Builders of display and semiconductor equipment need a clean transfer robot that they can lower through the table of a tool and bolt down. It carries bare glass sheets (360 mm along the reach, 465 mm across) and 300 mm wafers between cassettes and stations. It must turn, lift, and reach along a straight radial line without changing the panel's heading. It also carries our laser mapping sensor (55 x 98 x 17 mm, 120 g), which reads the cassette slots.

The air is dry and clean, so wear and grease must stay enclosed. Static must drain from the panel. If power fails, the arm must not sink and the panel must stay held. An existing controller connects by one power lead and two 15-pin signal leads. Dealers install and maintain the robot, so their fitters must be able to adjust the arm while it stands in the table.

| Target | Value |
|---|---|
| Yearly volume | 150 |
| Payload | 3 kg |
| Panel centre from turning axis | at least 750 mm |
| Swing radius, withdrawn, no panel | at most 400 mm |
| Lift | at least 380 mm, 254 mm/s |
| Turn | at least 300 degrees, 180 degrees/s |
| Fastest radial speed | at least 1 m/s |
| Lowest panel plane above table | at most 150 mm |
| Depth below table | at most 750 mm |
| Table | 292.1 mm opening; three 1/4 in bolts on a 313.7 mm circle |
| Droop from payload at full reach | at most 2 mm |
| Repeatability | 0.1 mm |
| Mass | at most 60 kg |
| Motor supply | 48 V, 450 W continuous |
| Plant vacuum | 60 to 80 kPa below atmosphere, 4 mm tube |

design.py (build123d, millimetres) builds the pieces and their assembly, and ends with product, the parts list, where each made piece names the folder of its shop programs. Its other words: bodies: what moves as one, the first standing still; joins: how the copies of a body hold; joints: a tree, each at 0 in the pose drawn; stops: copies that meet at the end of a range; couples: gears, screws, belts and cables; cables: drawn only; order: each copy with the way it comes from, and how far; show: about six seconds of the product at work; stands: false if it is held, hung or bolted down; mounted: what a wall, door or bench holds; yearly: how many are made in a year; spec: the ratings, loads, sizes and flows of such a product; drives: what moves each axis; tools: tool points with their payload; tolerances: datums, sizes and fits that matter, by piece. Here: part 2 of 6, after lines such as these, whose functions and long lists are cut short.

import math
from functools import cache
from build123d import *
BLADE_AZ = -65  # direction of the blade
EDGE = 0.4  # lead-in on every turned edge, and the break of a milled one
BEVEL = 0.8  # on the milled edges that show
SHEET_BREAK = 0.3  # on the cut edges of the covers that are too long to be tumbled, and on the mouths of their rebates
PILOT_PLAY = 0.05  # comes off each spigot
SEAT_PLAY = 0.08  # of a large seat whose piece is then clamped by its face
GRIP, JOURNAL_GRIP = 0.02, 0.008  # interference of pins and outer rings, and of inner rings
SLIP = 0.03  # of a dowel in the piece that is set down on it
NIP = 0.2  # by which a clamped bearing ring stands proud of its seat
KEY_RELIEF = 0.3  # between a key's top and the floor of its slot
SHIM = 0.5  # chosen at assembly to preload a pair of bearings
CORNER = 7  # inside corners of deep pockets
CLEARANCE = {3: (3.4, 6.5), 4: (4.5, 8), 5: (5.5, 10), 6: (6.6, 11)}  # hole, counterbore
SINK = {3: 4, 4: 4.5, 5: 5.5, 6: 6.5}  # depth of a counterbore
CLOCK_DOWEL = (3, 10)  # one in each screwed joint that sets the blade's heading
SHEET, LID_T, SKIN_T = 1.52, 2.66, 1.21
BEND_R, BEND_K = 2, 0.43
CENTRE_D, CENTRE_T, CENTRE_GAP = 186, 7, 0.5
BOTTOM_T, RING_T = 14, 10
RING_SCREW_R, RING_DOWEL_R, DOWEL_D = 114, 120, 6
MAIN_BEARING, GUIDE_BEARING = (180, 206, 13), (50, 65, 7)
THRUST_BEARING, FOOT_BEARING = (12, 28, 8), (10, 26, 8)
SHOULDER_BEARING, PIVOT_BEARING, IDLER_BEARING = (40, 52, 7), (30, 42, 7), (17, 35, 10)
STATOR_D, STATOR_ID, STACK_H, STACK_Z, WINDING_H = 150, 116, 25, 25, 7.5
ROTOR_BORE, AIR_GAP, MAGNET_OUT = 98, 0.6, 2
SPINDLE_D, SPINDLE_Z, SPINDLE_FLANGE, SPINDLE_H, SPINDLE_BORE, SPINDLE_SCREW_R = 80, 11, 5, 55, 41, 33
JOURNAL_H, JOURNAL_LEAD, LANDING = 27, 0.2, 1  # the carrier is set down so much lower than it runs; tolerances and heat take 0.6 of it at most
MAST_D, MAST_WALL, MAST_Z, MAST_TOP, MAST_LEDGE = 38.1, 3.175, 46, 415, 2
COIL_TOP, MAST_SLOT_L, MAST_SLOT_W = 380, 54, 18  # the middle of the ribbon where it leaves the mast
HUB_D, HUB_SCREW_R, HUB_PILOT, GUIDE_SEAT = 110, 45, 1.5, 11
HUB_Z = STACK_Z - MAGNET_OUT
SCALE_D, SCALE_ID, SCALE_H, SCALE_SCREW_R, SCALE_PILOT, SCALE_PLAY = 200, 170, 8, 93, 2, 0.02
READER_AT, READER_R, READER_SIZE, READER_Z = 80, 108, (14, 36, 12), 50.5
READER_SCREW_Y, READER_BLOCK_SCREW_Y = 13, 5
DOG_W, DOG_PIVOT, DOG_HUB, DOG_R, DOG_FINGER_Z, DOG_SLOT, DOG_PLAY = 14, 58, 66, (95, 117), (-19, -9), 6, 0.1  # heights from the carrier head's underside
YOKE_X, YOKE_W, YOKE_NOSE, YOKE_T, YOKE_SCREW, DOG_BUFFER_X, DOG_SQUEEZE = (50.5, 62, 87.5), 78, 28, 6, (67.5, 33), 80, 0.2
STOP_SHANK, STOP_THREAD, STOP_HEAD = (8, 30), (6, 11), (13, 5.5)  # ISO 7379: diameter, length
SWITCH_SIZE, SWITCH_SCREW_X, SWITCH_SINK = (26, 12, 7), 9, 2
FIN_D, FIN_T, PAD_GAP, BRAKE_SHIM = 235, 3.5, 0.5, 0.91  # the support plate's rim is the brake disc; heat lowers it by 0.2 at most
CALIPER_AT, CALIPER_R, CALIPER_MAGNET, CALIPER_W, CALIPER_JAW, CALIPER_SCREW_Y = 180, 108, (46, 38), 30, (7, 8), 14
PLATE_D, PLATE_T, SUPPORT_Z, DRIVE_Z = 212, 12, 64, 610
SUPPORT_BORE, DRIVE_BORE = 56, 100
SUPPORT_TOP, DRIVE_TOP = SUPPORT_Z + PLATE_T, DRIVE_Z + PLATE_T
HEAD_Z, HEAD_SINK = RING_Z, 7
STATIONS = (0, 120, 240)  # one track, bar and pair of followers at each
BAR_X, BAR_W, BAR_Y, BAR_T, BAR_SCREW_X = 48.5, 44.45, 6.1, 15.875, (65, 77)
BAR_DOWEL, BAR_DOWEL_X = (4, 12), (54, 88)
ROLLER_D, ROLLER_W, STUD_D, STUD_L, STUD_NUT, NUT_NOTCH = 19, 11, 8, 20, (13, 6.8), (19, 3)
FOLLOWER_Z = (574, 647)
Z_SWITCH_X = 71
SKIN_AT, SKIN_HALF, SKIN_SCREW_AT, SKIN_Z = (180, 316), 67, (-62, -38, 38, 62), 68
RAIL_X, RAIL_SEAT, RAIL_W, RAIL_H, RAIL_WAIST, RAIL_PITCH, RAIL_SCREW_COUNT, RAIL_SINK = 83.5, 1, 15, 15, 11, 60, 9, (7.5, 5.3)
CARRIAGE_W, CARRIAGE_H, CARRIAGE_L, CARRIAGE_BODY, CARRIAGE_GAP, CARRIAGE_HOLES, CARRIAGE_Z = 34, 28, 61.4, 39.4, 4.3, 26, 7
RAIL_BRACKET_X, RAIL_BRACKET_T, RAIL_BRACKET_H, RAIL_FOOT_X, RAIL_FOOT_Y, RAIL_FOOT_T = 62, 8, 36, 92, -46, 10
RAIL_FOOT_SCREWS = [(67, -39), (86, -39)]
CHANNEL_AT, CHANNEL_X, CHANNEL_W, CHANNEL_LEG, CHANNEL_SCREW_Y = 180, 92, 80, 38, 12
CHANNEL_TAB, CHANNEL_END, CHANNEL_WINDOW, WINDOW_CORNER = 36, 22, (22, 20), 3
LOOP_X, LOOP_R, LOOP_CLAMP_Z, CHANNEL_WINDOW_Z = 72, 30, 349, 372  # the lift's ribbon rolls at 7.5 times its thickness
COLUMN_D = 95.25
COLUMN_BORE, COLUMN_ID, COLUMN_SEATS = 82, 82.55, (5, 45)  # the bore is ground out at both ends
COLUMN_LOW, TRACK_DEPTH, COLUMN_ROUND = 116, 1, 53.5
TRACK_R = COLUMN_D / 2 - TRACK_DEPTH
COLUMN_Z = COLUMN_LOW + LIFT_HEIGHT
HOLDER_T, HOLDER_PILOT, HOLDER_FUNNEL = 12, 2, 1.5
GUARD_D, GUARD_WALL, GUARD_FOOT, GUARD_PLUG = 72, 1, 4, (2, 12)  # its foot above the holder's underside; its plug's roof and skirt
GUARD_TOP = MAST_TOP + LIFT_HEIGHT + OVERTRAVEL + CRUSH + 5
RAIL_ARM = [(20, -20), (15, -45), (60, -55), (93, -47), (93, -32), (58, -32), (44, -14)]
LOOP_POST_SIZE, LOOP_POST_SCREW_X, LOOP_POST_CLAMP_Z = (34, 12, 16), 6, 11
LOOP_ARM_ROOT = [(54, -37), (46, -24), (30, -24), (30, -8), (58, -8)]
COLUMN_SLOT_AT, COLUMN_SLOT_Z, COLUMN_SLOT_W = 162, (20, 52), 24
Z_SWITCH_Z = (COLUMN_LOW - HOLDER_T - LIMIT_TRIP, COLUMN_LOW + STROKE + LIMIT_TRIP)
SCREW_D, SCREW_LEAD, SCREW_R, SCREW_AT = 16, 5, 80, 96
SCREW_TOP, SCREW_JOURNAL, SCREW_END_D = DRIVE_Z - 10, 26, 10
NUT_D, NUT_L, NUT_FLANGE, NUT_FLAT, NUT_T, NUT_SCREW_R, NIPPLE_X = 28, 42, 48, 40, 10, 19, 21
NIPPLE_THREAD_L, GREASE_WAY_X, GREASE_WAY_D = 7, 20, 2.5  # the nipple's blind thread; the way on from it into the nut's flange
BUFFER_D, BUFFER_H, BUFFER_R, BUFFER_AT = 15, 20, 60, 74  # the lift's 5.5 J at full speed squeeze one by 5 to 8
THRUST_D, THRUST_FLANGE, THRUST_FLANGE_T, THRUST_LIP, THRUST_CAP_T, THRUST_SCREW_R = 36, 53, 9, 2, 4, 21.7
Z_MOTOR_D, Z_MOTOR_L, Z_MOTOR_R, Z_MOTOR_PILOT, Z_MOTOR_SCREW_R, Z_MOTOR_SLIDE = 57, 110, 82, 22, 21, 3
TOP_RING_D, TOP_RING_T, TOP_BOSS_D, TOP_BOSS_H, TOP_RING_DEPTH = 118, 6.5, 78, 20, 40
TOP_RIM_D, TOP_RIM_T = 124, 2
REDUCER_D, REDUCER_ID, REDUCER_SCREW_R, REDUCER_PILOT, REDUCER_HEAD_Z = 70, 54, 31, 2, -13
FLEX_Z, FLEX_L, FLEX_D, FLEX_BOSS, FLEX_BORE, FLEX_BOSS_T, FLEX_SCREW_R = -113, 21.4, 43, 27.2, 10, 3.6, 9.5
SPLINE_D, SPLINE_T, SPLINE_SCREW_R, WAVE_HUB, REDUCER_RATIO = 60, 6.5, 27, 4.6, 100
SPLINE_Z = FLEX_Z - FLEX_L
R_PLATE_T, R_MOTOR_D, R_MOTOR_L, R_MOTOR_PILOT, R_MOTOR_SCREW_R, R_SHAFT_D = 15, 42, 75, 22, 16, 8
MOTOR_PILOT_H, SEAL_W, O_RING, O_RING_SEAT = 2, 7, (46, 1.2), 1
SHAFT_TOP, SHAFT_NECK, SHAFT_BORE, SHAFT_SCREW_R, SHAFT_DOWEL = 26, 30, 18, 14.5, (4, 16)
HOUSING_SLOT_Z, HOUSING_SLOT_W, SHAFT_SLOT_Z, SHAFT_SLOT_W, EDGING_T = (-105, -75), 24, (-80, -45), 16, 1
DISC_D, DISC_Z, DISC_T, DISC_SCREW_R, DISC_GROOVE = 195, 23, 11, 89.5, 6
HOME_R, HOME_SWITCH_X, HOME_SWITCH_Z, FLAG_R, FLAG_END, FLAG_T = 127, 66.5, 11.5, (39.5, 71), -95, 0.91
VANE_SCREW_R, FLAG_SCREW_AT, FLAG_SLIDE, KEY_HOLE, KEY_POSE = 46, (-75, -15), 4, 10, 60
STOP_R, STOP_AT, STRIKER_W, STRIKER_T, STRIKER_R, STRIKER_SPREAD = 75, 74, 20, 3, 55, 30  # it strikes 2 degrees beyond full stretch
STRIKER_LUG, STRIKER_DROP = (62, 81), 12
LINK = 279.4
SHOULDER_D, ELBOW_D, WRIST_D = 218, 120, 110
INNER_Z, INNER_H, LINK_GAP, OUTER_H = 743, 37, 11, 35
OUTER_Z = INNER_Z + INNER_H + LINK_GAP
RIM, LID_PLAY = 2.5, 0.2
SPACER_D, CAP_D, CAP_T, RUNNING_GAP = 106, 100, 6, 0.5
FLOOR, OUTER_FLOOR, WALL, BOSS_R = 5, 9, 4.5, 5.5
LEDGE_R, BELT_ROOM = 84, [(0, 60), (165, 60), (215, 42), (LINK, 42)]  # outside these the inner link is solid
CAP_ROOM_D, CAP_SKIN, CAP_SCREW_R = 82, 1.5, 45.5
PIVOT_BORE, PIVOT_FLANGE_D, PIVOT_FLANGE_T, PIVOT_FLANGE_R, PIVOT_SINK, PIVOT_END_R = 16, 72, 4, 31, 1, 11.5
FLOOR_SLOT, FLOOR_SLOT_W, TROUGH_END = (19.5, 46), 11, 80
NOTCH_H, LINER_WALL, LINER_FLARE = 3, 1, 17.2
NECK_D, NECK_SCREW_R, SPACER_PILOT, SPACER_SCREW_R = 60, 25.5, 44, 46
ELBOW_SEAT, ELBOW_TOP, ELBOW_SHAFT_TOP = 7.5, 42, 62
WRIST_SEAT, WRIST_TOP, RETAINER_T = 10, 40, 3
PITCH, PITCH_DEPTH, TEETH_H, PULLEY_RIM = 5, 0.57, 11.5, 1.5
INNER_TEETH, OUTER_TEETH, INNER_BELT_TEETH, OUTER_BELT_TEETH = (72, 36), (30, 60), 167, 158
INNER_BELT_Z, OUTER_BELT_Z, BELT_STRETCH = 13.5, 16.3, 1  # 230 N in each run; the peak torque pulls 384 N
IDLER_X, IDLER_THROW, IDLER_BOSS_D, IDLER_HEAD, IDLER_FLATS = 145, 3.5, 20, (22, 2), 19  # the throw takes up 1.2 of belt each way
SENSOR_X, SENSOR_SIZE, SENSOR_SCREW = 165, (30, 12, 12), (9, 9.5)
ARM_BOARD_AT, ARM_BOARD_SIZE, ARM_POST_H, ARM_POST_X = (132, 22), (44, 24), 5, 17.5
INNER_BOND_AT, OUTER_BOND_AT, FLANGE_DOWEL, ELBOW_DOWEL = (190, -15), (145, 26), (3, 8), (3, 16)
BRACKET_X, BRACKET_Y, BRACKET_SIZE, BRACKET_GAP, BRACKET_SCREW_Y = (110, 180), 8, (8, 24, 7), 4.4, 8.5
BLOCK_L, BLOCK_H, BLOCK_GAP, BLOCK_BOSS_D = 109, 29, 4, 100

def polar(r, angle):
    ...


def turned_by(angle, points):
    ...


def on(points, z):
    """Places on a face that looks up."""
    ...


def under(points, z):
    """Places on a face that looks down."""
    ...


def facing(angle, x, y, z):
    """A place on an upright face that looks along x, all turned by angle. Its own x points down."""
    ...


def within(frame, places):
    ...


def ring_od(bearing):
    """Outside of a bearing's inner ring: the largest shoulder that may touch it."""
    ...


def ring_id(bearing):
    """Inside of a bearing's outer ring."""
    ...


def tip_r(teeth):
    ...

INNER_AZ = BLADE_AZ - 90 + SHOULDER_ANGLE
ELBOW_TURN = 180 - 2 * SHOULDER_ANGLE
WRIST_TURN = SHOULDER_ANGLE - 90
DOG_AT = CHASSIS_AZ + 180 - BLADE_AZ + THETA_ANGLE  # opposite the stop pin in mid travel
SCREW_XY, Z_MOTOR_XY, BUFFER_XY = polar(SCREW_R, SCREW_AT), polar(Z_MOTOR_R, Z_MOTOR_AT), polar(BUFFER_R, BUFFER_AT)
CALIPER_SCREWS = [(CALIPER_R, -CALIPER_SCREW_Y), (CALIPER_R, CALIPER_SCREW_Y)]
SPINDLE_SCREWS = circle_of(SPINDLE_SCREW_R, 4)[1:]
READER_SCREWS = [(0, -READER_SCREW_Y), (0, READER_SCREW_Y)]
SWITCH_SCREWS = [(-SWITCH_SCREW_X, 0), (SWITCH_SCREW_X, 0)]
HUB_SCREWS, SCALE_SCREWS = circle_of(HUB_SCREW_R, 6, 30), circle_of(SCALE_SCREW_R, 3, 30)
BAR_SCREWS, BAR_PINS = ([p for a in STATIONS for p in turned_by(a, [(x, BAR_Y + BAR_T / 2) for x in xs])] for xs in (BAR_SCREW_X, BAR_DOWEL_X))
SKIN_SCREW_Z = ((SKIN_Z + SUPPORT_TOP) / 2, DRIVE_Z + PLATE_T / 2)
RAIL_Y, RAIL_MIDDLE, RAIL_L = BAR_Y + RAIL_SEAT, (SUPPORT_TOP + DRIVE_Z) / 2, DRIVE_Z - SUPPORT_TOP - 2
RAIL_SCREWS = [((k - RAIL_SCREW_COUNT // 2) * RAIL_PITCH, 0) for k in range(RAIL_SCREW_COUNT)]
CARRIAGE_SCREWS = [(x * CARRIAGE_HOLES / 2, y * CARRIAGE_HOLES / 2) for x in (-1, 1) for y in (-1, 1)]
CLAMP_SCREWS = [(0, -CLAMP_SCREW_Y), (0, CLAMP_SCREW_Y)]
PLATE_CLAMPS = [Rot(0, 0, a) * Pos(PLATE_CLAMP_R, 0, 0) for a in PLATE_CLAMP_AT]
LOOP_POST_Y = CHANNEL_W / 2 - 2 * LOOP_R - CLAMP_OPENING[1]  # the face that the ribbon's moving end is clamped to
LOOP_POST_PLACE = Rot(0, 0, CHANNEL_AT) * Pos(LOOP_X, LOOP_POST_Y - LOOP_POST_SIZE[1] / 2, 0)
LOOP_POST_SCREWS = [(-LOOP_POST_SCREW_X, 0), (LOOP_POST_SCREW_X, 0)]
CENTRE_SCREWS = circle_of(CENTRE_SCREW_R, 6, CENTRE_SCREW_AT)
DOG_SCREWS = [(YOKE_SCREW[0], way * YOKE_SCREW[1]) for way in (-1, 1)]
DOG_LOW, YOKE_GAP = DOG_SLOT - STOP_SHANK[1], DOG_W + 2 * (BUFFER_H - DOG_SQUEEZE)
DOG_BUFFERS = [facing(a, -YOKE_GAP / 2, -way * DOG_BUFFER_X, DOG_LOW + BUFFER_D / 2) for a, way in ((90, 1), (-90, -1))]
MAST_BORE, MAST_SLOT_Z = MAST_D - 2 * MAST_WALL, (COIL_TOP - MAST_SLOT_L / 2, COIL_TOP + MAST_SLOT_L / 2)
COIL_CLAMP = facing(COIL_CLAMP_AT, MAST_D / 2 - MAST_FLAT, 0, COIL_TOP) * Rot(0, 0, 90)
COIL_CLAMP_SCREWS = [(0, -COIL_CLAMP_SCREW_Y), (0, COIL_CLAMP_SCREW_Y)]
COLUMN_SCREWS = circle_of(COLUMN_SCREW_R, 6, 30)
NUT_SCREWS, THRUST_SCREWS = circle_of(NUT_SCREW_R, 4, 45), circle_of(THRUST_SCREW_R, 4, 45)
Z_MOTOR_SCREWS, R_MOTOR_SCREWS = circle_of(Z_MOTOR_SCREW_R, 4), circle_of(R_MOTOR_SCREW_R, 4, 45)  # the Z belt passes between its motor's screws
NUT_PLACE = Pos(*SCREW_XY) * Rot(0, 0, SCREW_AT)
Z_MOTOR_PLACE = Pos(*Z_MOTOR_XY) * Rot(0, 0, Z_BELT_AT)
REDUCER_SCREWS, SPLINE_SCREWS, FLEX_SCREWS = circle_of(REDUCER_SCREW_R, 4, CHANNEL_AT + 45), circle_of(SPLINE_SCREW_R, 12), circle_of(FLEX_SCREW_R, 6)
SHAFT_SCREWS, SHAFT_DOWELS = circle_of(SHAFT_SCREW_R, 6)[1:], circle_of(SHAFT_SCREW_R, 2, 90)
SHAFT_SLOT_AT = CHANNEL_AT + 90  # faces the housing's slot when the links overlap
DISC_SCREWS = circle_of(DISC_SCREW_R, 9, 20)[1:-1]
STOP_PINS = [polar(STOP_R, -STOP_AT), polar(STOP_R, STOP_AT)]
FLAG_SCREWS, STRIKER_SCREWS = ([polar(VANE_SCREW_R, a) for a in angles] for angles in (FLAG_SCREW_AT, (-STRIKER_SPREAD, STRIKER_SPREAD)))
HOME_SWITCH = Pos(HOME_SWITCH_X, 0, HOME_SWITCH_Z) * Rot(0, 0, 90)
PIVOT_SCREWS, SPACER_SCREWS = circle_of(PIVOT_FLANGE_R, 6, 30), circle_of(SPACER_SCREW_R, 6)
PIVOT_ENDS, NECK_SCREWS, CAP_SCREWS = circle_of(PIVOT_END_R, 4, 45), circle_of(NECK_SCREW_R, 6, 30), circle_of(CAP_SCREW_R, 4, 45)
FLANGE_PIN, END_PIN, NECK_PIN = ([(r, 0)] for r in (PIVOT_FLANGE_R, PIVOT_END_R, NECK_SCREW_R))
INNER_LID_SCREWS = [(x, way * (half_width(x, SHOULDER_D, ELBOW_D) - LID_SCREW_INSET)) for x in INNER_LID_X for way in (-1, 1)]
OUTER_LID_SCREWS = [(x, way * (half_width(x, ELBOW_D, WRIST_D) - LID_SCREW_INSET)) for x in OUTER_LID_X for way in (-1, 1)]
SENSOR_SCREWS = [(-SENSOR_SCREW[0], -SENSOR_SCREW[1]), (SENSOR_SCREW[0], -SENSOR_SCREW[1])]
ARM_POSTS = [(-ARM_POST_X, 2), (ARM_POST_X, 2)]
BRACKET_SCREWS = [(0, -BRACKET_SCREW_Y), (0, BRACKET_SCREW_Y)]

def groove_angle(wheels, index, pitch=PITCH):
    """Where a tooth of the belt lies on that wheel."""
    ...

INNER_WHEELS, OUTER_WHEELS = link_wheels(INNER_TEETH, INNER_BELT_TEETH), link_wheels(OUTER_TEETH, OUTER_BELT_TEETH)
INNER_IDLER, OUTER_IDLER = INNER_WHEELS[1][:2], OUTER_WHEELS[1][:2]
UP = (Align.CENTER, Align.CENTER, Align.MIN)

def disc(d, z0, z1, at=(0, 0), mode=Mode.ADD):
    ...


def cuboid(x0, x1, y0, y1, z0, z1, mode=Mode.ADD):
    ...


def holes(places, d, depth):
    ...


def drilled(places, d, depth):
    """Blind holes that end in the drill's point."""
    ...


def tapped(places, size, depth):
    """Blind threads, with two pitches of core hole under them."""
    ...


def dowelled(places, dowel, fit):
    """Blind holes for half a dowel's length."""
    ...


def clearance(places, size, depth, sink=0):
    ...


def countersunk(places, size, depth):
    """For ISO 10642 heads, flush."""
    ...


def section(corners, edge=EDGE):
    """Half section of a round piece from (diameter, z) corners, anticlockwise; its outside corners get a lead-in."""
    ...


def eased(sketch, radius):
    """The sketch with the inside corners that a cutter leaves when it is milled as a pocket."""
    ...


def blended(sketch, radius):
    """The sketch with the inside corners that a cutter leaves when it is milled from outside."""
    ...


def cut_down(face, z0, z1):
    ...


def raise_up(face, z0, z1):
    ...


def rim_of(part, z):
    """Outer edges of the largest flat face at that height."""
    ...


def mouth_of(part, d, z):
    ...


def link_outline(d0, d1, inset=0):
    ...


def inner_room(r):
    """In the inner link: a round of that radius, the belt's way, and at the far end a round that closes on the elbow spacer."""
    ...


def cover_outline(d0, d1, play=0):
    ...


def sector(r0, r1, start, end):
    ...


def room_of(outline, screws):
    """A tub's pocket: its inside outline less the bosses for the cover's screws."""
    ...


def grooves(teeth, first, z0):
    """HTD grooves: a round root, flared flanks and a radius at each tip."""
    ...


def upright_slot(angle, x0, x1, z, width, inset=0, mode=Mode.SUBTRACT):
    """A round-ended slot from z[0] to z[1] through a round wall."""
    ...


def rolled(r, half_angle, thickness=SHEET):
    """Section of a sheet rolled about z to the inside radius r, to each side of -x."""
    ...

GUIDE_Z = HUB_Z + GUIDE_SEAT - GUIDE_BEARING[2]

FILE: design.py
def make_spindle():
    """Its long nose takes the guide bearing before the magnets reach the stator, and its shoulder carries the carrier until the centre ring lifts it."""
    shoulder, socket_z = GUIDE_Z - LANDING - SPINDLE_Z, MAST_Z - SPINDLE_Z
    with BuildPart() as spindle:
        pilot, land, journal, bond = SPINDLE_D - PILOT_PLAY, ring_od(GUIDE_BEARING), GUIDE_BEARING[0] - 0.01, MAST_D + PILOT_PLAY  # the guide bearing floats on the journal
        nose, ledge = GUIDE_BEARING[0] - JOURNAL_LEAD, MAST_D - 4
        revolve(section([(SPINDLE_BORE, 0), (pilot, 0), (pilot, SPINDLE_FLANGE), (land, SPINDLE_FLANGE), (land, shoulder), (journal, shoulder), (journal, JOURNAL_H), (nose, JOURNAL_H + 1),
                         (nose, SPINDLE_H), (bond, SPINDLE_H), (bond, socket_z), (ledge, socket_z), (ledge, socket_z - MAST_LEDGE), (SPINDLE_BORE, socket_z - MAST_LEDGE - 4)]), Axis.Z)
        clearance(on(SPINDLE_SCREWS, SPINDLE_FLANGE), 4, SPINDLE_FLANGE)
    return spindle.part


def make_cable_mast():
    """Stands still inside the column. The cables climb in it, leave by the slot, are clamped on a flat beside it, and come down round it as a coil that winds and unwinds with theta."""
    with BuildPart() as mast:
        disc(MAST_D, 0, MAST_TOP - MAST_Z)
        disc(MAST_BORE, 0, MAST_TOP - MAST_Z, mode=Mode.SUBTRACT)
        upright_slot(0, 0, MAST_D, [z - MAST_Z for z in MAST_SLOT_Z], MAST_SLOT_W)
        seat = Pos(0, 0, -MAST_Z) * COIL_CLAMP
        with Locations(seat):
            Box(MAST_D, MAST_SLOT_L, MAST_WALL, align=UP, mode=Mode.SUBTRACT)
        holes(within(seat, on(COIL_CLAMP_SCREWS, 0)), 3, MAST_WALL + 1)
    return mast.part


def make_rotor_hub():
    """Rotor and guide bearing are bonded: the motor's heat would loosen a press fit."""
    shoulder, top = STACK_H + 2 * MAGNET_OUT, SUPPORT_Z + HUB_PILOT - HUB_Z
    with BuildPart() as hub:
        bond, pilot, seat, bore = ROTOR_BORE - 0.04, HUB_D - PILOT_PLAY, GUIDE_BEARING[1] + 0.04, ring_id(GUIDE_BEARING)
        revolve(section([(seat, 0), (bond, 0), (bond, shoulder), (pilot, shoulder), (pilot, top), (bore, top), (bore, GUIDE_SEAT), (seat, GUIDE_SEAT)]), Axis.Z)
        tapped(on(HUB_SCREWS, top), 5, 12.5)
    return hub.part


def make_reader_block():
    height = READER_Z - BOTTOM_T
    with BuildPart() as stand:
        Box(*READER_SIZE[:2], height, align=UP)
        tapped(on(READER_SCREWS, height), 3, 9.5)
        tapped(under([(0, -READER_BLOCK_SCREW_Y), (0, READER_BLOCK_SCREW_Y)], 0), 4, 9)
    return stand.part


def make_brake_shim():
    """Its thickness is chosen at assembly, from 0.3 to 1.52, to centre the caliper on the fin. It slides in under the loosened screws."""
    with BuildPart() as shim:
        with BuildSketch():
            Circle(CALIPER_MAGNET[0] / 2)
            with Locations(*[(-CALIPER_MAGNET[0] / 2, y) for _, y in CALIPER_SCREWS]):
                SlotCenterToCenter(CALIPER_MAGNET[0], CLEARANCE[5][0], mode=Mode.SUBTRACT)
        extrude(amount=BRAKE_SHIM)
    return shim.part


def make_dog_yoke():
    """Keyed under the carrier head, which is z = 0 and its only seat. Its cheeks hold the two buffers that centre the dog."""
    (nose, back, front), key = YOKE_X, (DOG_W - PILOT_PLAY) / 2
    with BuildPart() as yoke:
        with BuildSketch(mode=Mode.PRIVATE) as outline:
            with Locations((front, 0)):
                Rectangle(front - back, YOKE_W, align=(Align.MAX, Align.CENTER))
                Rectangle(front - nose, YOKE_NOSE, align=(Align.MAX, Align.CENTER))
        raise_up(blended(outline.sketch, CORNER), DOG_LOW, 0)
        cuboid(0, front, -YOKE_GAP / 2, YOKE_GAP / 2, DOG_LOW, -YOKE_T, Mode.SUBTRACT)
        cuboid(nose, front, -key, key, 0, DOG_SLOT - KEY_RELIEF)
        holes(on([(DOG_PIVOT, 0)], DOG_SLOT), STOP_SHANK[0], DOG_SLOT + YOKE_T)
        clearance(on(DOG_SCREWS, 0), 5, -DOG_LOW)
        holes(DOG_BUFFERS, 4, YOKE_W / 2)
    return yoke.part


def make_theta_dog():
    """Its bright top is the reflector for both theta switches. On striking the stop it gives way about its pivot, against a buffer, for 10 degrees of theta."""
    (root, tip), (low, top), half = DOG_R, DOG_FINGER_Z, DOG_W / 2
    with BuildPart() as dog:
        with BuildSketch(Plane.XY.offset(DOG_LOW + DOG_PLAY)):
            with Locations((DOG_PIVOT, 0)):
                Circle(half)
                Rectangle(tip - DOG_PIVOT, DOG_W, align=(Align.MIN, Align.CENTER))
        extrude(amount=-YOKE_T - DOG_LOW - 2 * DOG_PLAY)
        cuboid(DOG_HUB, tip, -half, half, top, 0, Mode.SUBTRACT)
        cuboid(root, tip, -half, half, DOG_LOW, low, Mode.SUBTRACT)  # clears the stop screw's head
        holes(on([(DOG_PIVOT, 0)], 0), STOP_SHANK[0] + SLIP, -DOG_LOW)
    return dog.part


# ======== Carrier ========
def carrier_plate(bore, screw_z):
    """What the support plate and the drive plate share: the disc, a flat for the cable channel, and the threads for channel and skins."""
    disc(PLATE_D, 0, PLATE_T)
    disc(bore, 0, PLATE_T, mode=Mode.SUBTRACT)
    with Locations(Rot(0, 0, CHANNEL_AT) * Pos(CHANNEL_X, 0, 0)):
        Box(PLATE_D, PLATE_D, PLATE_T, align=(Align.MIN, Align.CENTER, Align.MIN), mode=Mode.SUBTRACT)
    tapped([facing(CHANNEL_AT, CHANNEL_X, way * CHANNEL_SCREW_Y, screw_z) for way in (-1, 1)], 3, 8)
    tapped([facing(middle + a, PLATE_D / 2, 0, screw_z) for middle in SKIN_AT for a in SKIN_SCREW_AT], 3, 8)


FOOT_SEAT = FOOT_BEARING[2] + RUNNING_GAP  # the bearing lands on its floor at assembly, and floats above it in use


def make_support_plate():
    low = -SCALE_PILOT
    with BuildPart() as plate:
        carrier_plate(SUPPORT_BORE, SKIN_SCREW_Z[0] - SUPPORT_Z)
        revolve(section([(HUB_D, low), (SCALE_ID - SCALE_PLAY, low), (SCALE_ID - SCALE_PLAY, 0), (FIN_D, 0), (FIN_D, FIN_T), (HUB_D, FIN_T)], edge=0), Axis.Z)  # the scale's spigot and the brake's fin
        chamfer(mouth_of(plate, SCALE_ID - SCALE_PLAY, low), EDGE)
        disc(HUB_D, 0, HUB_PILOT, mode=Mode.SUBTRACT)
        disc(FOOT_BEARING[1], PLATE_T - FOOT_SEAT, PLATE_T, SCREW_XY, Mode.SUBTRACT)
        disc(ring_id(FOOT_BEARING), low, PLATE_T, SCREW_XY, Mode.SUBTRACT)
        chamfer(mouth_of(plate, SUPPORT_BORE, PLATE_T) + mouth_of(plate, FOOT_BEARING[1], PLATE_T), BEVEL)
        holes(on([BUFFER_XY], PLATE_T), 4, PLATE_T - low)
        clearance(under(BAR_SCREWS, low), 6, PLATE_T - low, sink=SINK[6] - low)
        dowelled(on(BAR_PINS, PLATE_T), BAR_DOWEL, -GRIP)
        clearance(on(HUB_SCREWS, PLATE_T), 5, PLATE_T, sink=SINK[5])
        clearance(on(SCALE_SCREWS, PLATE_T), 4, PLATE_T, sink=SINK[4])
        tapped([clamp * place for clamp in PLATE_CLAMPS for place in on(CLAMP_SCREWS, PLATE_T)], 3, 6.5)
    return plate.part


def make_drive_plate():
    with BuildPart() as plate:
        carrier_plate(DRIVE_BORE, SKIN_SCREW_Z[1] - DRIVE_Z)
        disc(THRUST_D, 0, PLATE_T, SCREW_XY, Mode.SUBTRACT)
        chamfer(mouth_of(plate, THRUST_D, 0), BEVEL)
        clearance(on(BAR_SCREWS, PLATE_T), 6, PLATE_T)
        holes(on(BAR_PINS, PLATE_T), BAR_DOWEL[0] - GRIP, PLATE_T)
        holes(on([BUFFER_XY], PLATE_T), 4, PLATE_T)
        clearance(within(NUT_PLACE, on(THRUST_SCREWS, PLATE_T)), 4, PLATE_T)
        with BuildSketch():  # the motor slides in these slots to tighten its belt, and is clamped with the belt on
            with Locations(Z_MOTOR_PLACE):
                SlotCenterToCenter(Z_MOTOR_SLIDE, Z_MOTOR_PILOT + 0.2)
                with Locations(*Z_MOTOR_SCREWS):
                    SlotCenterToCenter(Z_MOTOR_SLIDE, CLEARANCE[4][0])
        extrude(amount=PLATE_T, mode=Mode.SUBTRACT)
    return plate.part


BAR_HOLES, BAR_PIN_HOLES = ([(x - BAR_X, BAR_T / 2) for x in xs] for xs in (BAR_SCREW_X, BAR_DOWEL_X))
BAR_L = DRIVE_Z - SUPPORT_TOP
ROLLER_X = TRACK_R + ROLLER_D / 2


def follower_seat(z):
    """The stud's hole, and a notch behind it for its nut."""
    holes([facing(90, BAR_T, BAR_X - ROLLER_X, z)], STUD_D, BAR_T)
    with BuildSketch(Plane.XZ.offset(-BAR_T)) as notch:
        with Locations((0, z)):
            SlotCenterToCenter(2 * (ROLLER_X - BAR_X), NUT_NOTCH[0])
    extrude(notch.sketch, amount=NUT_NOTCH[1], mode=Mode.SUBTRACT)


def upright_bar():
    """What all three bars share."""
    cuboid(0, BAR_W, 0, BAR_T, 0, BAR_L)
    tapped(on(BAR_HOLES, BAR_L) + under(BAR_HOLES, 0), 6, 17)
    dowelled(on(BAR_PIN_HOLES, BAR_L) + under(BAR_PIN_HOLES, 0), BAR_DOWEL, SLIP)
    follower_seat(FOLLOWER_Z[0] - SUPPORT_TOP)


def make_carrier_bar():
    with BuildPart() as bar:
        upright_bar()
        holes([facing(90, BAR_T, BAR_X - Z_SWITCH_X, z + dz - SUPPORT_TOP) for z in Z_SWITCH_Z for dz, _ in SWITCH_SCREWS], 3, BAR_T)
    return bar.part


def make_rail_bar():
    """The rail lies against the shoulder of a milled seat."""
    with BuildPart() as bar:
        upright_bar()
        cuboid(RAIL_X - RAIL_W / 2 - BAR_X, BAR_W, 0, RAIL_SEAT, 0, BAR_L, Mode.SUBTRACT)
        holes(within(facing(-90, -RAIL_SEAT, RAIL_X - BAR_X, BAR_L / 2), on(RAIL_SCREWS, 0)), 4, BAR_T)
    return bar.part


def make_carrier_web():
    length = HEAD_Z - DRIVE_TOP
    with BuildPart() as web:
        cuboid(0, BAR_W, 0, BAR_T, 0, length)
        clearance(on(BAR_HOLES, length), 6, length)
        dowelled(on(BAR_PIN_HOLES, length) + under(BAR_PIN_HOLES, 0), BAR_DOWEL, SLIP)
        follower_seat(FOLLOWER_Z[1] - DRIVE_TOP)
    return web.part


HEAD_H = RING_T + MAIN_BEARING[2] - NIP


def make_carrier_head():
    with BuildPart() as head:
        collar, seat = ring_od(MAIN_BEARING), MAIN_BEARING[0] - SEAT_PLAY
        revolve(section([(DRIVE_BORE, 0), (collar, 0), (collar, RING_T), (seat, RING_T), (seat, HEAD_H), (DRIVE_BORE, HEAD_H)]), Axis.Z)
        clearance(on(BAR_SCREWS, HEAD_H), 6, HEAD_H, sink=HEAD_SINK)
        dowelled(under(BAR_PINS, 0), BAR_DOWEL, -GRIP)
        tapped(on(CENTRE_SCREWS, HEAD_H), 4, 11)
        with Locations(Rot(0, 0, DOG_AT)):
            Box(collar, DOG_W, DOG_SLOT, align=(Align.MIN, Align.CENTER, Align.MIN), mode=Mode.SUBTRACT)
        tapped(under(turned_by(DOG_AT, DOG_SCREWS), 0), 5, 12.5)
        tapped(under([polar(DOG_PIVOT, DOG_AT)], DOG_SLOT), STOP_THREAD[0], 12.5)
    return head.part


def make_centre_ring():
    """Flush with the top flange; it turns with the carrier and clamps the main bearing's inner ring."""
    with BuildPart() as ring:
        bore = round(COLUMN_D + 2 * CENTRE_GAP, 1)
        revolve(section([(bore, 0), (CENTRE_D, 0), (CENTRE_D, CENTRE_T), (bore, CENTRE_T)]), Axis.Z)
        countersunk(on(CENTRE_SCREWS, CENTRE_T), 4, CENTRE_T)
    return ring.part


SKIN_H = DRIVE_TOP - SKIN_Z
SKIN_HOLES = [(a, z - SKIN_Z) for a in SKIN_SCREW_AT for z in SKIN_SCREW_Z]
CHANNEL_HOLES = [(way * CHANNEL_SCREW_Y, z - SKIN_Z) for way in (-1, 1) for z in SKIN_SCREW_Z]
CHANNEL_CLAMP = facing(-90, -CHANNEL_W / 2, LOOP_X - CHANNEL_X, LOOP_CLAMP_Z - SKIN_Z)


def make_carrier_skin():
    """Two of them carry theta's torque from the support plate to the drive plate in shear; the Z motor stands in the gap between them."""
    with BuildPart() as skin:
        raise_up(rolled(PLATE_D / 2, SKIN_HALF, SKIN_T), 0, SKIN_H)
        clearance([facing(180 + a, PLATE_D / 2 + SKIN_T + 1, 0, z) for a, z in SKIN_HOLES], 3, 4)
    return skin.part


def make_cable_channel():
    """The lift's ribbon comes in by the window and hangs between the two legs, which stop short of both plates."""
    with BuildPart() as channel:
        with BuildSketch(Plane.XY.offset(CHANNEL_END)) as legs:
            for half, back, radius, mode in ((CHANNEL_W / 2 + SHEET, SHEET, BEND_R + SHEET, Mode.ADD), (CHANNEL_W / 2, 0, BEND_R, Mode.SUBTRACT)):
                with Locations((back, 0)):
                    RectangleRounded(4 * CHANNEL_LEG, 2 * half, radius, align=(Align.MAX, Align.CENTER), mode=mode)
            Rectangle(2 * CHANNEL_LEG, 2 * CHANNEL_W, mode=Mode.INTERSECT)
        extrude(amount=SKIN_H - 2 * CHANNEL_END)
        cuboid(0, SHEET, -CHANNEL_TAB / 2, CHANNEL_TAB / 2, 0, SKIN_H)
        clearance([facing(0, SHEET, y, z) for y, z in CHANNEL_HOLES], 3, SHEET)
        clearance(within(CHANNEL_CLAMP, on(CLAMP_SCREWS, 0)), 3, SHEET)
        with BuildSketch(Plane.XZ.offset(-CHANNEL_W / 2 - SHEET)):
            with Locations((LOOP_X - CHANNEL_X, CHANNEL_WINDOW_Z - SKIN_Z)):
                RectangleRounded(*CHANNEL_WINDOW, WINDOW_CORNER)
        extrude(amount=SHEET, mode=Mode.SUBTRACT)
    return channel.part


# ======== Lift ========
THRUST_Z = SCREW_TOP - THRUST_LIP


def make_screw_housing():
    """The ball screw hangs in it on two preloaded bearings."""
    flange, top = DRIVE_Z - THRUST_Z, DRIVE_TOP - THRUST_Z - 0.5
    with BuildPart() as housing:
        pilot, seat, lip = THRUST_D - PILOT_PLAY, THRUST_BEARING[1], ring_id(THRUST_BEARING)
        revolve(section([(lip, 0), (THRUST_D, 0), (THRUST_D, flange - THRUST_FLANGE_T), (THRUST_FLANGE, flange - THRUST_FLANGE_T), (THRUST_FLANGE, flange),
                         (pilot, flange), (pilot, top), (seat, top), (seat, THRUST_LIP), (lip, THRUST_LIP)]), Axis.Z)
        holes(on(THRUST_SCREWS, flange), 4, THRUST_FLANGE_T)
    return housing.part


THRUST_TOP = SCREW_TOP + 2 * THRUST_BEARING[2]


def make_screw_cap():
    spigot = DRIVE_TOP - THRUST_TOP - SHIM
    with BuildPart() as cap:
        pilot, bore = THRUST_BEARING[1] - PILOT_PLAY, ring_id(THRUST_BEARING)
        revolve(section([(bore, 0), (pilot, 0), (pilot, spigot), (THRUST_FLANGE + 2, spigot), (THRUST_FLANGE + 2, spigot + THRUST_CAP_T), (bore, spigot + THRUST_CAP_T)]), Axis.Z)
        countersunk(on(THRUST_SCREWS, spigot + THRUST_CAP_T), 4, THRUST_CAP_T)
    return cap.part


COLUMN_L = INNER_Z - COLUMN_Z
GUARD_BORE, GUARD_Z = GUARD_D - 2 * GUARD_WALL, COLUMN_Z - HOLDER_T + GUARD_FOOT

def make_lift_column():
    with BuildPart() as column:
        disc(COLUMN_D, 0, COLUMN_L)
        disc(COLUMN_BORE, 0, COLUMN_L, mode=Mode.SUBTRACT)
        disc(COLUMN_ID, 0, COLUMN_SEATS[0], mode=Mode.SUBTRACT)
        disc(COLUMN_ID, COLUMN_L - COLUMN_SEATS[1], COLUMN_L, mode=Mode.SUBTRACT)
        with PolarLocations(TRACK_R, len(STATIONS)):  # tracks; the followers only keep it upright, and the rail keeps it from turning
            Box(2 * TRACK_DEPTH, COLUMN_D, COLUMN_L - COLUMN_ROUND, align=(Align.MIN, Align.CENTER, Align.MIN), mode=Mode.SUBTRACT)
        tapped(on(COLUMN_SCREWS, COLUMN_L) + under(COLUMN_SCREWS, 0), 4, 12)
        upright_slot(COLUMN_SLOT_AT, 0, COLUMN_D, COLUMN_SLOT_Z, COLUMN_SLOT_W)  # way in for the cables
    return column.part


def make_nut_holder():
    """The column's foot, with arms for the ball nut, the buffers, the rail's carriage, the cables and the switch flag."""
    with BuildPart() as holder:
        with BuildSketch(mode=Mode.PRIVATE) as outline:
            Circle(COLUMN_D / 2 + 0.6)
            with PolarLocations(TRACK_R - 0.6, len(STATIONS)):
                Rectangle(10, COLUMN_D, align=(Align.MIN, Align.CENTER), mode=Mode.SUBTRACT)
            with Locations(NUT_PLACE * Pos(NIPPLE_X + 6, 0)):
                RectangleRounded(SCREW_R, NUT_FLAT, 12, align=(Align.MAX, Align.CENTER))
            with Locations(Rot(0, 0, STATIONS[1]) * Pos(TRACK_R - 0.6, 0)):  # clears the follower when the top buffer is squeezed
                Rectangle(COLUMN_D, ROLLER_W + 3, align=(Align.MIN, Align.CENTER), mode=Mode.SUBTRACT)
            with Locations(polar(BUFFER_R / 2, BUFFER_AT)):
                SlotCenterToCenter(BUFFER_R, BUFFER_D + 3, rotation=BUFFER_AT)
            Polygon(*RAIL_ARM, align=None)
            tip = LOOP_X + LOOP_POST_SIZE[0] / 2
            Polygon(*turned_by(CHANNEL_AT, [(tip, LOOP_ARM_ROOT[0][1]), (tip, LOOP_POST_Y), (LOOP_ARM_ROOT[-1][0], LOOP_POST_Y), *LOOP_ARM_ROOT[::-1]]), align=None)
            with Locations(Rot(0, 0, STATIONS[2]) * Pos(0, BAR_Y + BAR_T + SWITCH_SIZE[2] + 2)):
                RectangleRounded(Z_SWITCH_X + 7, 14, 3, align=(Align.MIN, Align.MIN))
        raise_up(blended(outline.sketch, 3.5), 0, HOLDER_T)
        disc(COLUMN_ID - PILOT_PLAY, HOLDER_T, HOLDER_T + HOLDER_PILOT)
        disc(GUARD_BORE, 0, HOLDER_T + HOLDER_PILOT, mode=Mode.SUBTRACT)
        disc(GUARD_D + PILOT_PLAY, GUARD_FOOT, HOLDER_T + HOLDER_PILOT, mode=Mode.SUBTRACT)
        chamfer(mouth_of(holder, GUARD_BORE, 0), HOLDER_FUNNEL)  # leads it over the coil
        disc(NUT_D, 0, HOLDER_T, SCREW_XY, Mode.SUBTRACT)
        chamfer(mouth_of(holder, NUT_D, 0), EDGE)
        clearance(on(COLUMN_SCREWS, HOLDER_T + HOLDER_PILOT), 4, HOLDER_T + HOLDER_PILOT)
        holes(within(NUT_PLACE, on(NUT_SCREWS, HOLDER_T)), 5, HOLDER_T)
        tapped(within(NUT_PLACE, on([(NIPPLE_X, 0)], HOLDER_T)), 6, NIPPLE_THREAD_L)
        holes(within(NUT_PLACE, under([(GREASE_WAY_X, 0)], 0)), GREASE_WAY_D, HOLDER_T - NIPPLE_THREAD_L)  # the nut's flange seals round it
        holes(on(RAIL_FOOT_SCREWS, HOLDER_T), 5, HOLDER_T)
        holes(within(LOOP_POST_PLACE, on(LOOP_POST_SCREWS, HOLDER_T)), 4, HOLDER_T)
    return holder.part


def make_coil_guard():
    """Bonded in the nut holder. Theta's coil has its smooth bore to itself; the column's lines climb outside it, taped on, and their spare turns lie over its plug."""
    with BuildPart() as guard:
        disc(GUARD_D, 0, GUARD_TOP - GUARD_Z)
        disc(GUARD_BORE, 0, GUARD_TOP - GUARD_Z, mode=Mode.SUBTRACT)
    return guard.part


CARRIAGE_Y = RAIL_Y - CARRIAGE_H


def make_rail_bracket():
    """Joins the carriage to the nut holder, whose top is z = 0. It is clamped after the followers are set, so that rail and followers don't fight."""
    back = CARRIAGE_Y - RAIL_BRACKET_T
    with BuildPart() as bracket:
        cuboid(RAIL_BRACKET_X, RAIL_X + CARRIAGE_W / 2, back, CARRIAGE_Y, CARRIAGE_Z - RAIL_BRACKET_H / 2, CARRIAGE_Z + RAIL_BRACKET_H / 2)
        cuboid(RAIL_BRACKET_X, RAIL_FOOT_X, RAIL_FOOT_Y, back, 0, RAIL_FOOT_T)
        clearance(within(facing(-90, -back, RAIL_X, CARRIAGE_Z), on(CARRIAGE_SCREWS, 0)), 4, RAIL_BRACKET_T)
        clearance(on(RAIL_FOOT_SCREWS, RAIL_FOOT_T), 5, RAIL_FOOT_T)
    return bracket.part


POST_CLAMP = facing(90, LOOP_POST_SIZE[1] / 2, 0, LOOP_POST_CLAMP_Z)


def make_loop_post():
    """Holds the moving end of the lift's ribbon."""
    with BuildPart() as post:
        Box(*LOOP_POST_SIZE, align=UP)
        clearance(on(LOOP_POST_SCREWS, LOOP_POST_SIZE[2]), 4, LOOP_POST_SIZE[2])
        holes(within(POST_CLAMP, on(CLAMP_SCREWS, 0)), 3, LOOP_POST_SIZE[1])
    return post.part


# ======== Reach drive ========
def make_top_ring():
    """Closes the column and holds both shoulder bearings; z = 0 lies on the column's end. The inner link rests on its rim until the disc's screws lift it."""
    low, width = -TOP_RING_DEPTH, SHOULDER_BEARING[2]
    with BuildPart() as ring:
        pilot, boss, seat, bore = COLUMN_ID - PILOT_PLAY, TOP_BOSS_D - PILOT_PLAY, SHOULDER_BEARING[1] - GRIP, ring_id(SHOULDER_BEARING)
        revolve(section([(REDUCER_D, low - REDUCER_PILOT), (pilot, low - REDUCER_PILOT), (pilot, 0), (TOP_RIM_D, 0), (TOP_RIM_D, TOP_RIM_T), (TOP_RING_D, TOP_RIM_T),
                         (TOP_RING_D, TOP_RING_T), (boss, TOP_RING_T), (boss, TOP_BOSS_H),
                         (seat, TOP_BOSS_H), (seat, TOP_BOSS_H - width), (bore, TOP_BOSS_H - width), (bore, low + width), (seat, low + width), (seat, low), (REDUCER_D, low)]), Axis.Z)
        clearance(on(COLUMN_SCREWS, TOP_RING_T), 4, TOP_RING_T)
        clearance(on(REDUCER_SCREWS, TOP_BOSS_H), 4, TOP_BOSS_H - low, sink=TOP_BOSS_H - REDUCER_HEAD_Z)
    return ring.part


O_RING_D = O_RING[0] + 2 * O_RING[1]


def make_reducer_housing():
    """z = 0 is the circular spline's seat. A close bulkhead catches thrown grease; above it hose and cable come in by the slot and coil round the shaft."""
    top, bulkhead = -TOP_RING_DEPTH - SPLINE_Z, FLEX_L + 2
    with BuildPart() as housing:
        outside, cup, gap = REDUCER_D - PILOT_PLAY, FLEX_D + 3, SHAFT_NECK + 0.8
        revolve(section([(SPLINE_D, -3), (outside, -3), (outside, top), (REDUCER_ID, top), (REDUCER_ID, bulkhead + 5), (gap, bulkhead + 5), (gap, bulkhead),
                         (cup, bulkhead), (cup, O_RING_SEAT), (O_RING_D, O_RING_SEAT), (O_RING_D, 0), (SPLINE_D, 0)]), Axis.Z)
        upright_slot(CHANNEL_AT, 0, REDUCER_D, [z - SPLINE_Z for z in HOUSING_SLOT_Z], HOUSING_SLOT_W)
        tapped(on(REDUCER_SCREWS, top), 4, 10)
        tapped(under(SPLINE_SCREWS, 0), 3, 9.5)
    return housing.part


def make_motor_flange():
    """The grease pan under the gear: a lip seal in its bore, an O-ring under the circular spline, and sealant on the motor's screws."""
    floor, top = R_PLATE_T - O_RING_SEAT, R_PLATE_T + 2.5
    with BuildPart() as flange:
        revolve(section([(R_MOTOR_PILOT, 0), (REDUCER_D, 0), (REDUCER_D, top), (SPLINE_D, top), (SPLINE_D, R_PLATE_T), (O_RING_D, R_PLATE_T), (O_RING_D, floor), (R_MOTOR_PILOT, floor)]), Axis.Z)
        clearance(on(SPLINE_SCREWS, R_PLATE_T), 3, R_PLATE_T)
        clearance(on(R_MOTOR_SCREWS, floor), 3, R_PLATE_T, sink=SINK[3])
    return flange.part


def make_shoulder_shaft():
    """z = 0 lies on the flexspline. Hose and cable enter by the slot and leave at the top."""
    collar, top, floor = -TOP_RING_DEPTH - FLEX_Z, SHAFT_TOP - FLEX_Z, SHAFT_SLOT_Z[0] - FLEX_Z
    with BuildPart() as shaft:
        pilot, shoulder, journal = FLEX_BORE - 0.02, ring_od(SHOULDER_BEARING), SHOULDER_BEARING[0]
        revolve(section([(0, -3), (pilot, -3), (pilot, 0), (FLEX_BOSS, 0), (FLEX_BOSS, 1.5), (SHAFT_NECK, 1.5), (SHAFT_NECK, collar - 4),
                         (shoulder, collar - 4), (shoulder, collar), (journal, collar), (journal, top), (0, top)]), Axis.Z)
        drilled(on([(0, 0)], top), SHAFT_BORE, top - floor)
        upright_slot(SHAFT_SLOT_AT, 0, SHAFT_NECK, [z - FLEX_Z for z in SHAFT_SLOT_Z], SHAFT_SLOT_W)
        tapped(on(SHAFT_SCREWS, top), 4, 10)
        drilled(on(SHAFT_DOWELS, top), SHAFT_DOWEL[0] - GRIP, 10)
        tapped(under(FLEX_SCREWS, 0), 5, 8)
    return shaft.part


SHOULDER_PULLEY_H = PULLEY_RIM + TEETH_H
SHOULDER_PULLEY_TOP = TOP_RING_T + SHOULDER_PULLEY_H
SHOULDER_GROOVE = groove_angle(INNER_WHEELS, 0) + INNER_AZ - BLADE_AZ
ELBOW_GROOVE = groove_angle(INNER_WHEELS, 2) - ELBOW_TURN
FIXED_GROOVE = groove_angle(OUTER_WHEELS, 0) + ELBOW_TURN
WRIST_GROOVE = groove_angle(OUTER_WHEELS, 2) - WRIST_TURN


def make_shoulder_pulley():
    """Stands still on the column while the inner link swings round it."""
    with BuildPart() as pulley:
        tips = 2 * tip_r(INNER_TEETH[0])
        revolve(section([(TOP_BOSS_D, 0), (TOP_RING_D, 0), (TOP_RING_D, PULLEY_RIM), (tips, PULLEY_RIM), (tips, SHOULDER_PULLEY_H), (TOP_BOSS_D, SHOULDER_PULLEY_H)]), Axis.Z)
        grooves(INNER_TEETH[0], SHOULDER_GROOVE, PULLEY_RIM)
        clearance(on(COLUMN_SCREWS, SHOULDER_PULLEY_H), 4, SHOULDER_PULLEY_H, sink=SINK[4])
        holes(on(turned_by(-90, FLAG_SCREWS), SHOULDER_PULLEY_H), 3, SHOULDER_PULLEY_H)
        holes(on(turned_by(90, STRIKER_SCREWS), SHOULDER_PULLEY_H), 4, SHOULDER_PULLEY_H)
    return pulley.part


def make_shoulder_disc():
    """Carries the inner link on the shoulder shaft; its skirt preloads the shoulder bearings through a shim."""
    skirt, shaft = TOP_BOSS_H + SHIM - DISC_Z, SHAFT_TOP - DISC_Z
    with BuildPart() as plate:
        seat, press = SHOULDER_BEARING[0] + SEAT_PLAY, ring_od(SHOULDER_BEARING)
        revolve(section([(seat, skirt), (press, skirt), (press, 0), (DISC_D, 0), (DISC_D, DISC_T), (SHAFT_BORE, DISC_T), (SHAFT_BORE, shaft), (seat, shaft)]), Axis.Z)
        cuboid(0, DISC_D, -FLOOR_SLOT_W / 2 + 0.5, FLOOR_SLOT_W / 2 - 0.5, DISC_T - DISC_GROOVE, DISC_T, Mode.SUBTRACT)  # way for hose and cable
        clearance(on(SHAFT_SCREWS, DISC_T), 4, DISC_T - shaft, sink=SINK[4])
        clearance(on(DISC_SCREWS, DISC_T), 5, DISC_T, sink=SINK[5])
        holes(on(STOP_PINS, DISC_T), DOWEL_D + SLIP, DISC_T)
        holes(on(SHAFT_DOWELS, DISC_T), SHAFT_DOWEL[0] + SLIP, DISC_T - shaft)
        holes(on(turned_by(-KEY_POSE, FLAG_SCREWS), DISC_T), KEY_HOLE, DISC_T)  # over the home flag's screws at that shoulder angle
    return plate.part


HOME_ANGLE = math.degrees(math.asin(HOME_R / (2 * LINK)))


def make_home_flag():
    """Magnetic stainless, 1 over the inductive switch at every reach under the home radius; the slots set its edge. The disc above, 4.5 away, is out of the switch's range."""
    with BuildPart() as flag:
        with BuildSketch():
            add(sector(*FLAG_R, FLAG_END, HOME_ANGLE))
            for place, angle in zip(FLAG_SCREWS, FLAG_SCREW_AT):
                with Locations(place):
                    SlotCenterToCenter(FLAG_SLIDE, CLEARANCE[3][0], rotation=90 + angle, mode=Mode.SUBTRACT)
        extrude(amount=FLAG_T)
    return flag.part


def make_reach_striker():
    """Its lug hangs outside the belt and meets the stop sleeves over their height."""
    (neck, tip), half = STRIKER_LUG, STRIKER_W / 2
    with BuildPart() as striker:
        with BuildSketch(mode=Mode.PRIVATE) as outline:
            add(sector(FLAG_R[0], STRIKER_R, -STRIKER_SPREAD - 10, STRIKER_SPREAD + 10))
            Polygon((FLAG_R[0], -3 * half), (neck, -half), (tip, -half), (tip, half), (neck, half), (FLAG_R[0], 3 * half), align=None)
        raise_up(eased(blended(outline.sketch, 5), 2), 0, STRIKER_T)
        with BuildSketch():
            with Locations(((neck + tip) / 2, 0)):
                RectangleRounded(tip - neck, STRIKER_W, 2)
        extrude(amount=-STRIKER_DROP)
        countersunk(on(STRIKER_SCREWS, STRIKER_T), 4, STRIKER_T)
    return striker.part


# ======== Links ========
def link_tub(link, d0, d1, room, height, screws, floor):
    """What both links share: the body, its pocket down to floor, and the rebate and threads for the cover."""
    raise_up(link_outline(d0, d1), 0, height)
    chamfer(rim_of(link, 0) + rim_of(link, height), BEVEL)
    cut_down(cover_outline(d0, d1), height - LID_T, height)
    cut_down(room_of(room, screws), floor, height)
    chamfer(link.faces().sort_by(Axis.Z)[-1].inner_wires()[0].edges(), SHEET_BREAK)
    tapped(on(screws, height - LID_T), 3, 7.5)


def floor_slot(end):
    with BuildSketch() as slot:
        with Locations((LINK - FLOOR_SLOT[0], 0)):
            RectangleRounded(end - FLOOR_SLOT[0], FLOOR_SLOT_W, 3.5, align=(Align.MAX, Align.CENTER))
    return slot.sketch


def link_floor(idler, belt_z, floor):
    """The idler's boss, and at the far end the seat of the next pivot with the cables' way under it."""
    pivot, stud, top = Pos(LINK, 0), (idler[0] + IDLER_THROW, idler[1]), belt_z - IDLER_BEARING[2] / 2
    disc(IDLER_BOSS_D, floor, top, stud)
    holes(on([stud], top), 4, top)
    disc(ring_od(PIVOT_BEARING), 0, floor, (LINK, 0), Mode.SUBTRACT)
    clearance(within(pivot, on(PIVOT_SCREWS, floor)), 4, floor, sink=floor - FLOOR + PIVOT_SINK)
    holes(within(pivot, on(CAP_SCREWS, floor)), 3, floor)
    cut_down(floor_slot(FLOOR_SLOT[1]), 0, floor)


def make_inner_link():
    with BuildPart() as link:
        link_tub(link, SHOULDER_D, ELBOW_D, inner_room(SHOULDER_D / 2 - WALL), INNER_H, INNER_LID_SCREWS, DISC_Z)
        cut_down(eased(inner_room(LEDGE_R), CORNER), FLOOR, DISC_Z)  # leaves the ledge on which the shoulder disc is screwed
        disc(TOP_RING_D + 2 * RUNNING_GAP, 0, FLOOR, mode=Mode.SUBTRACT)
        disc(TOP_RIM_D + 2 * RUNNING_GAP, 0, TOP_RIM_T + RUNNING_GAP, mode=Mode.SUBTRACT)
        link_floor(INNER_IDLER, INNER_BELT_Z, FLOOR)
        cuboid(HOME_SWITCH_X - SWITCH_SIZE[1] / 2, HOME_SWITCH_X + SWITCH_SIZE[1] / 2, -SWITCH_SIZE[0] / 2, SWITCH_SIZE[0] / 2, FLOOR, HOME_SWITCH_Z)
        tapped(within(HOME_SWITCH, on(SWITCH_SCREWS, 0)), 3, 7)
        tapped(on(DISC_SCREWS, DISC_Z), 5, 12)
        holes(on(STOP_PINS, FLOOR), DOWEL_D - GRIP, FLOOR)
        holes(within(Pos(SENSOR_X, 0), on(SENSOR_SCREWS, FLOOR)) + within(Pos(*ARM_BOARD_AT), on(ARM_POSTS, FLOOR)) + on([INNER_BOND_AT], FLOOR), 3, FLOOR)
        holes(within(Pos(LINK, 0), on(FLANGE_PIN, FLOOR)), FLANGE_DOWEL[0] + SLIP, FLOOR)
    return link.part


def make_outer_link():
    """Two circles of screws hold its thick floor down on the whole face of the elbow spacer."""
    with BuildPart() as link:
        link_tub(link, ELBOW_D, WRIST_D, link_outline(ELBOW_D - 2 * WALL, BLOCK_BOSS_D + 2 * RUNNING_GAP), OUTER_H, OUTER_LID_SCREWS, OUTER_FLOOR)
        link_floor(OUTER_IDLER, OUTER_BELT_Z, OUTER_FLOOR)
        cut_down(floor_slot(TROUGH_END), FLOOR, OUTER_FLOOR)  # takes hose and lead under the wrist pulley
        disc(NECK_D + 2, FLOOR, OUTER_FLOOR, mode=Mode.SUBTRACT)
        disc(SPACER_PILOT, 0, FLOOR, mode=Mode.SUBTRACT)
        clearance(on(NECK_SCREWS, FLOOR), 4, FLOOR)
        clearance(on(SPACER_SCREWS, OUTER_FLOOR), 4, OUTER_FLOOR)
        holes(on(NECK_PIN, FLOOR), ELBOW_DOWEL[0] + SLIP, FLOOR)
        holes([Pos(x, BRACKET_Y) * place for x in BRACKET_X for place in on(BRACKET_SCREWS, OUTER_FLOOR)], 3, OUTER_FLOOR)
        tapped(on([OUTER_BOND_AT], OUTER_FLOOR), 3, 6)
    return link.part


def link_cover(d0, d1, hub, screws):
    with BuildPart() as cover:
        raise_up(cover_outline(d0, d1, LID_PLAY), 0, LID_T)
        disc(hub + 2 * (RUNNING_GAP + LID_PLAY), 0, LID_T, (LINK, 0), Mode.SUBTRACT)
        chamfer(rim_of(cover, LID_T), SHEET_BREAK)
        countersunk(on(screws, LID_T), 3, LID_T)
    return cover.part


def make_inner_cover():
    return link_cover(SHOULDER_D, ELBOW_D, SPACER_D, INNER_LID_SCREWS)


def make_outer_cover():
    return link_cover(ELBOW_D, WRIST_D, BLOCK_BOSS_D, OUTER_LID_SCREWS)


def pivot_shaft(seat, top):
    """Hollow, and screwed under a link's floor, which is z = 0; the cables enter by the notch in its flange."""
    with BuildPart() as shaft:
        pilot, journal = ring_od(PIVOT_BEARING) - PILOT_PLAY, PIVOT_BEARING[0]
        revolve(section([(PIVOT_BORE, -PIVOT_FLANGE_T), (PIVOT_FLANGE_D, -PIVOT_FLANGE_T), (PIVOT_FLANGE_D, 0), (pilot, 0), (pilot, seat), (journal, seat), (journal, top), (PIVOT_BORE, top)]), Axis.Z)
        cuboid(-PIVOT_FLANGE_D, 0, -FLOOR_SLOT_W / 2, FLOOR_SLOT_W / 2, -PIVOT_FLANGE_T, NOTCH_H, Mode.SUBTRACT)
        holes(on(PIVOT_SCREWS, 0), 4, PIVOT_FLANGE_T)
        tapped(on(PIVOT_ENDS, top), 3, 9)
    return shaft.part


def make_elbow_shaft():
    """One dowel clocks it in the inner link, and another the fixed pulley on it."""
    with BuildPart() as shaft:
        add(pivot_shaft(ELBOW_SEAT, ELBOW_SHAFT_TOP))
        holes(on(FLANGE_PIN, 0), FLANGE_DOWEL[0] - GRIP, PIVOT_FLANGE_T)
        dowelled(on(END_PIN, ELBOW_SHAFT_TOP), CLOCK_DOWEL, -GRIP)
    return shaft.part


def make_wrist_shaft():
    return pivot_shaft(WRIST_SEAT, WRIST_TOP + SHIM)


def make_pivot_cap():
    with BuildPart() as cap:
        revolve(section([(0, 0), (CAP_D, 0), (CAP_D, CAP_T), (CAP_ROOM_D, CAP_T), (CAP_ROOM_D, CAP_SKIN), (0, CAP_SKIN)]), Axis.Z)
        countersunk(under(CAP_SCREWS, 0), 3, CAP_T)
    return cap.part


def driven_pulley(teeth, first, height):
    """Runs on two bearings; its neck rises out of the link and carries the next member."""
    tips, width = 2 * tip_r(teeth), PIVOT_BEARING[2]
    with BuildPart() as pulley:
        neck, seat, bore = NECK_D - PILOT_PLAY, PIVOT_BEARING[1] - GRIP, ring_id(PIVOT_BEARING)
        revolve(section([(seat, 0), (tips, 0), (tips, TEETH_H), (neck, TEETH_H), (neck, height), (seat, height), (seat, height - width), (bore, height - width), (bore, width), (seat, width)]), Axis.Z)
        grooves(teeth, first, 0)
        tapped(on(NECK_SCREWS, height), 4, 11)
        dowelled(on(NECK_PIN, height), CLOCK_DOWEL, -GRIP)
    return pulley.part


def make_elbow_pulley():
    return driven_pulley(INNER_TEETH[1], ELBOW_GROOVE, ELBOW_TOP - ELBOW_SEAT)


def make_wrist_pulley():
    return driven_pulley(OUTER_TEETH[1], WRIST_GROOVE, WRIST_TOP - WRIST_SEAT)


SPACER_Z = INNER_H + RUNNING_GAP


def make_elbow_spacer():
    seat, top = ELBOW_TOP - SPACER_Z, LINK_GAP - RUNNING_GAP
    with BuildPart() as spacer:
        pilot, bore = SPACER_PILOT - PILOT_PLAY, ring_id(PIVOT_BEARING)
        revolve(section([(NECK_D, 0), (SPACER_D, 0), (SPACER_D, top), (pilot, top), (pilot, top + 3), (bore, top + 3), (bore, seat), (NECK_D, seat)]), Axis.Z)
        clearance(on(NECK_SCREWS, top), 4, top - seat)
        holes(on(SPACER_SCREWS, top), 4, top)
        holes(on(NECK_PIN, top), ELBOW_DOWEL[0] + SLIP, top - seat)
    return spacer.part


FIXED_TEETH_Z = OUTER_Z - INNER_Z + WRIST_SEAT + 1 - ELBOW_TOP
FIXED_H = FIXED_TEETH_Z + TEETH_H


def make_fixed_pulley():
    """Caps the elbow shaft, and its dowel lets it on one way only; its skirt preloads the elbow bearings through a shim."""
    with BuildPart() as pulley:
        seat, skirt, tips, shaft = PIVOT_BEARING[0] + 0.03, ring_od(PIVOT_BEARING), 2 * tip_r(OUTER_TEETH[0]), ELBOW_SHAFT_TOP - ELBOW_TOP
        rim, rim_z = round(tips + 4), FIXED_TEETH_Z - PULLEY_RIM
        revolve(section([(seat, SHIM), (skirt, SHIM), (skirt, rim_z), (rim, rim_z), (rim, FIXED_TEETH_Z), (tips, FIXED_TEETH_Z), (tips, FIXED_H), (PIVOT_BORE, FIXED_H), (PIVOT_BORE, shaft), (seat, shaft)]), Axis.Z)
        grooves(OUTER_TEETH[0], FIXED_GROOVE, FIXED_TEETH_Z)
        clearance(on(PIVOT_ENDS, FIXED_H), 3, FIXED_H - shaft)
        holes(on(END_PIN, FIXED_H), CLOCK_DOWEL[0] + SLIP, FIXED_H - shaft)
    return pulley.part
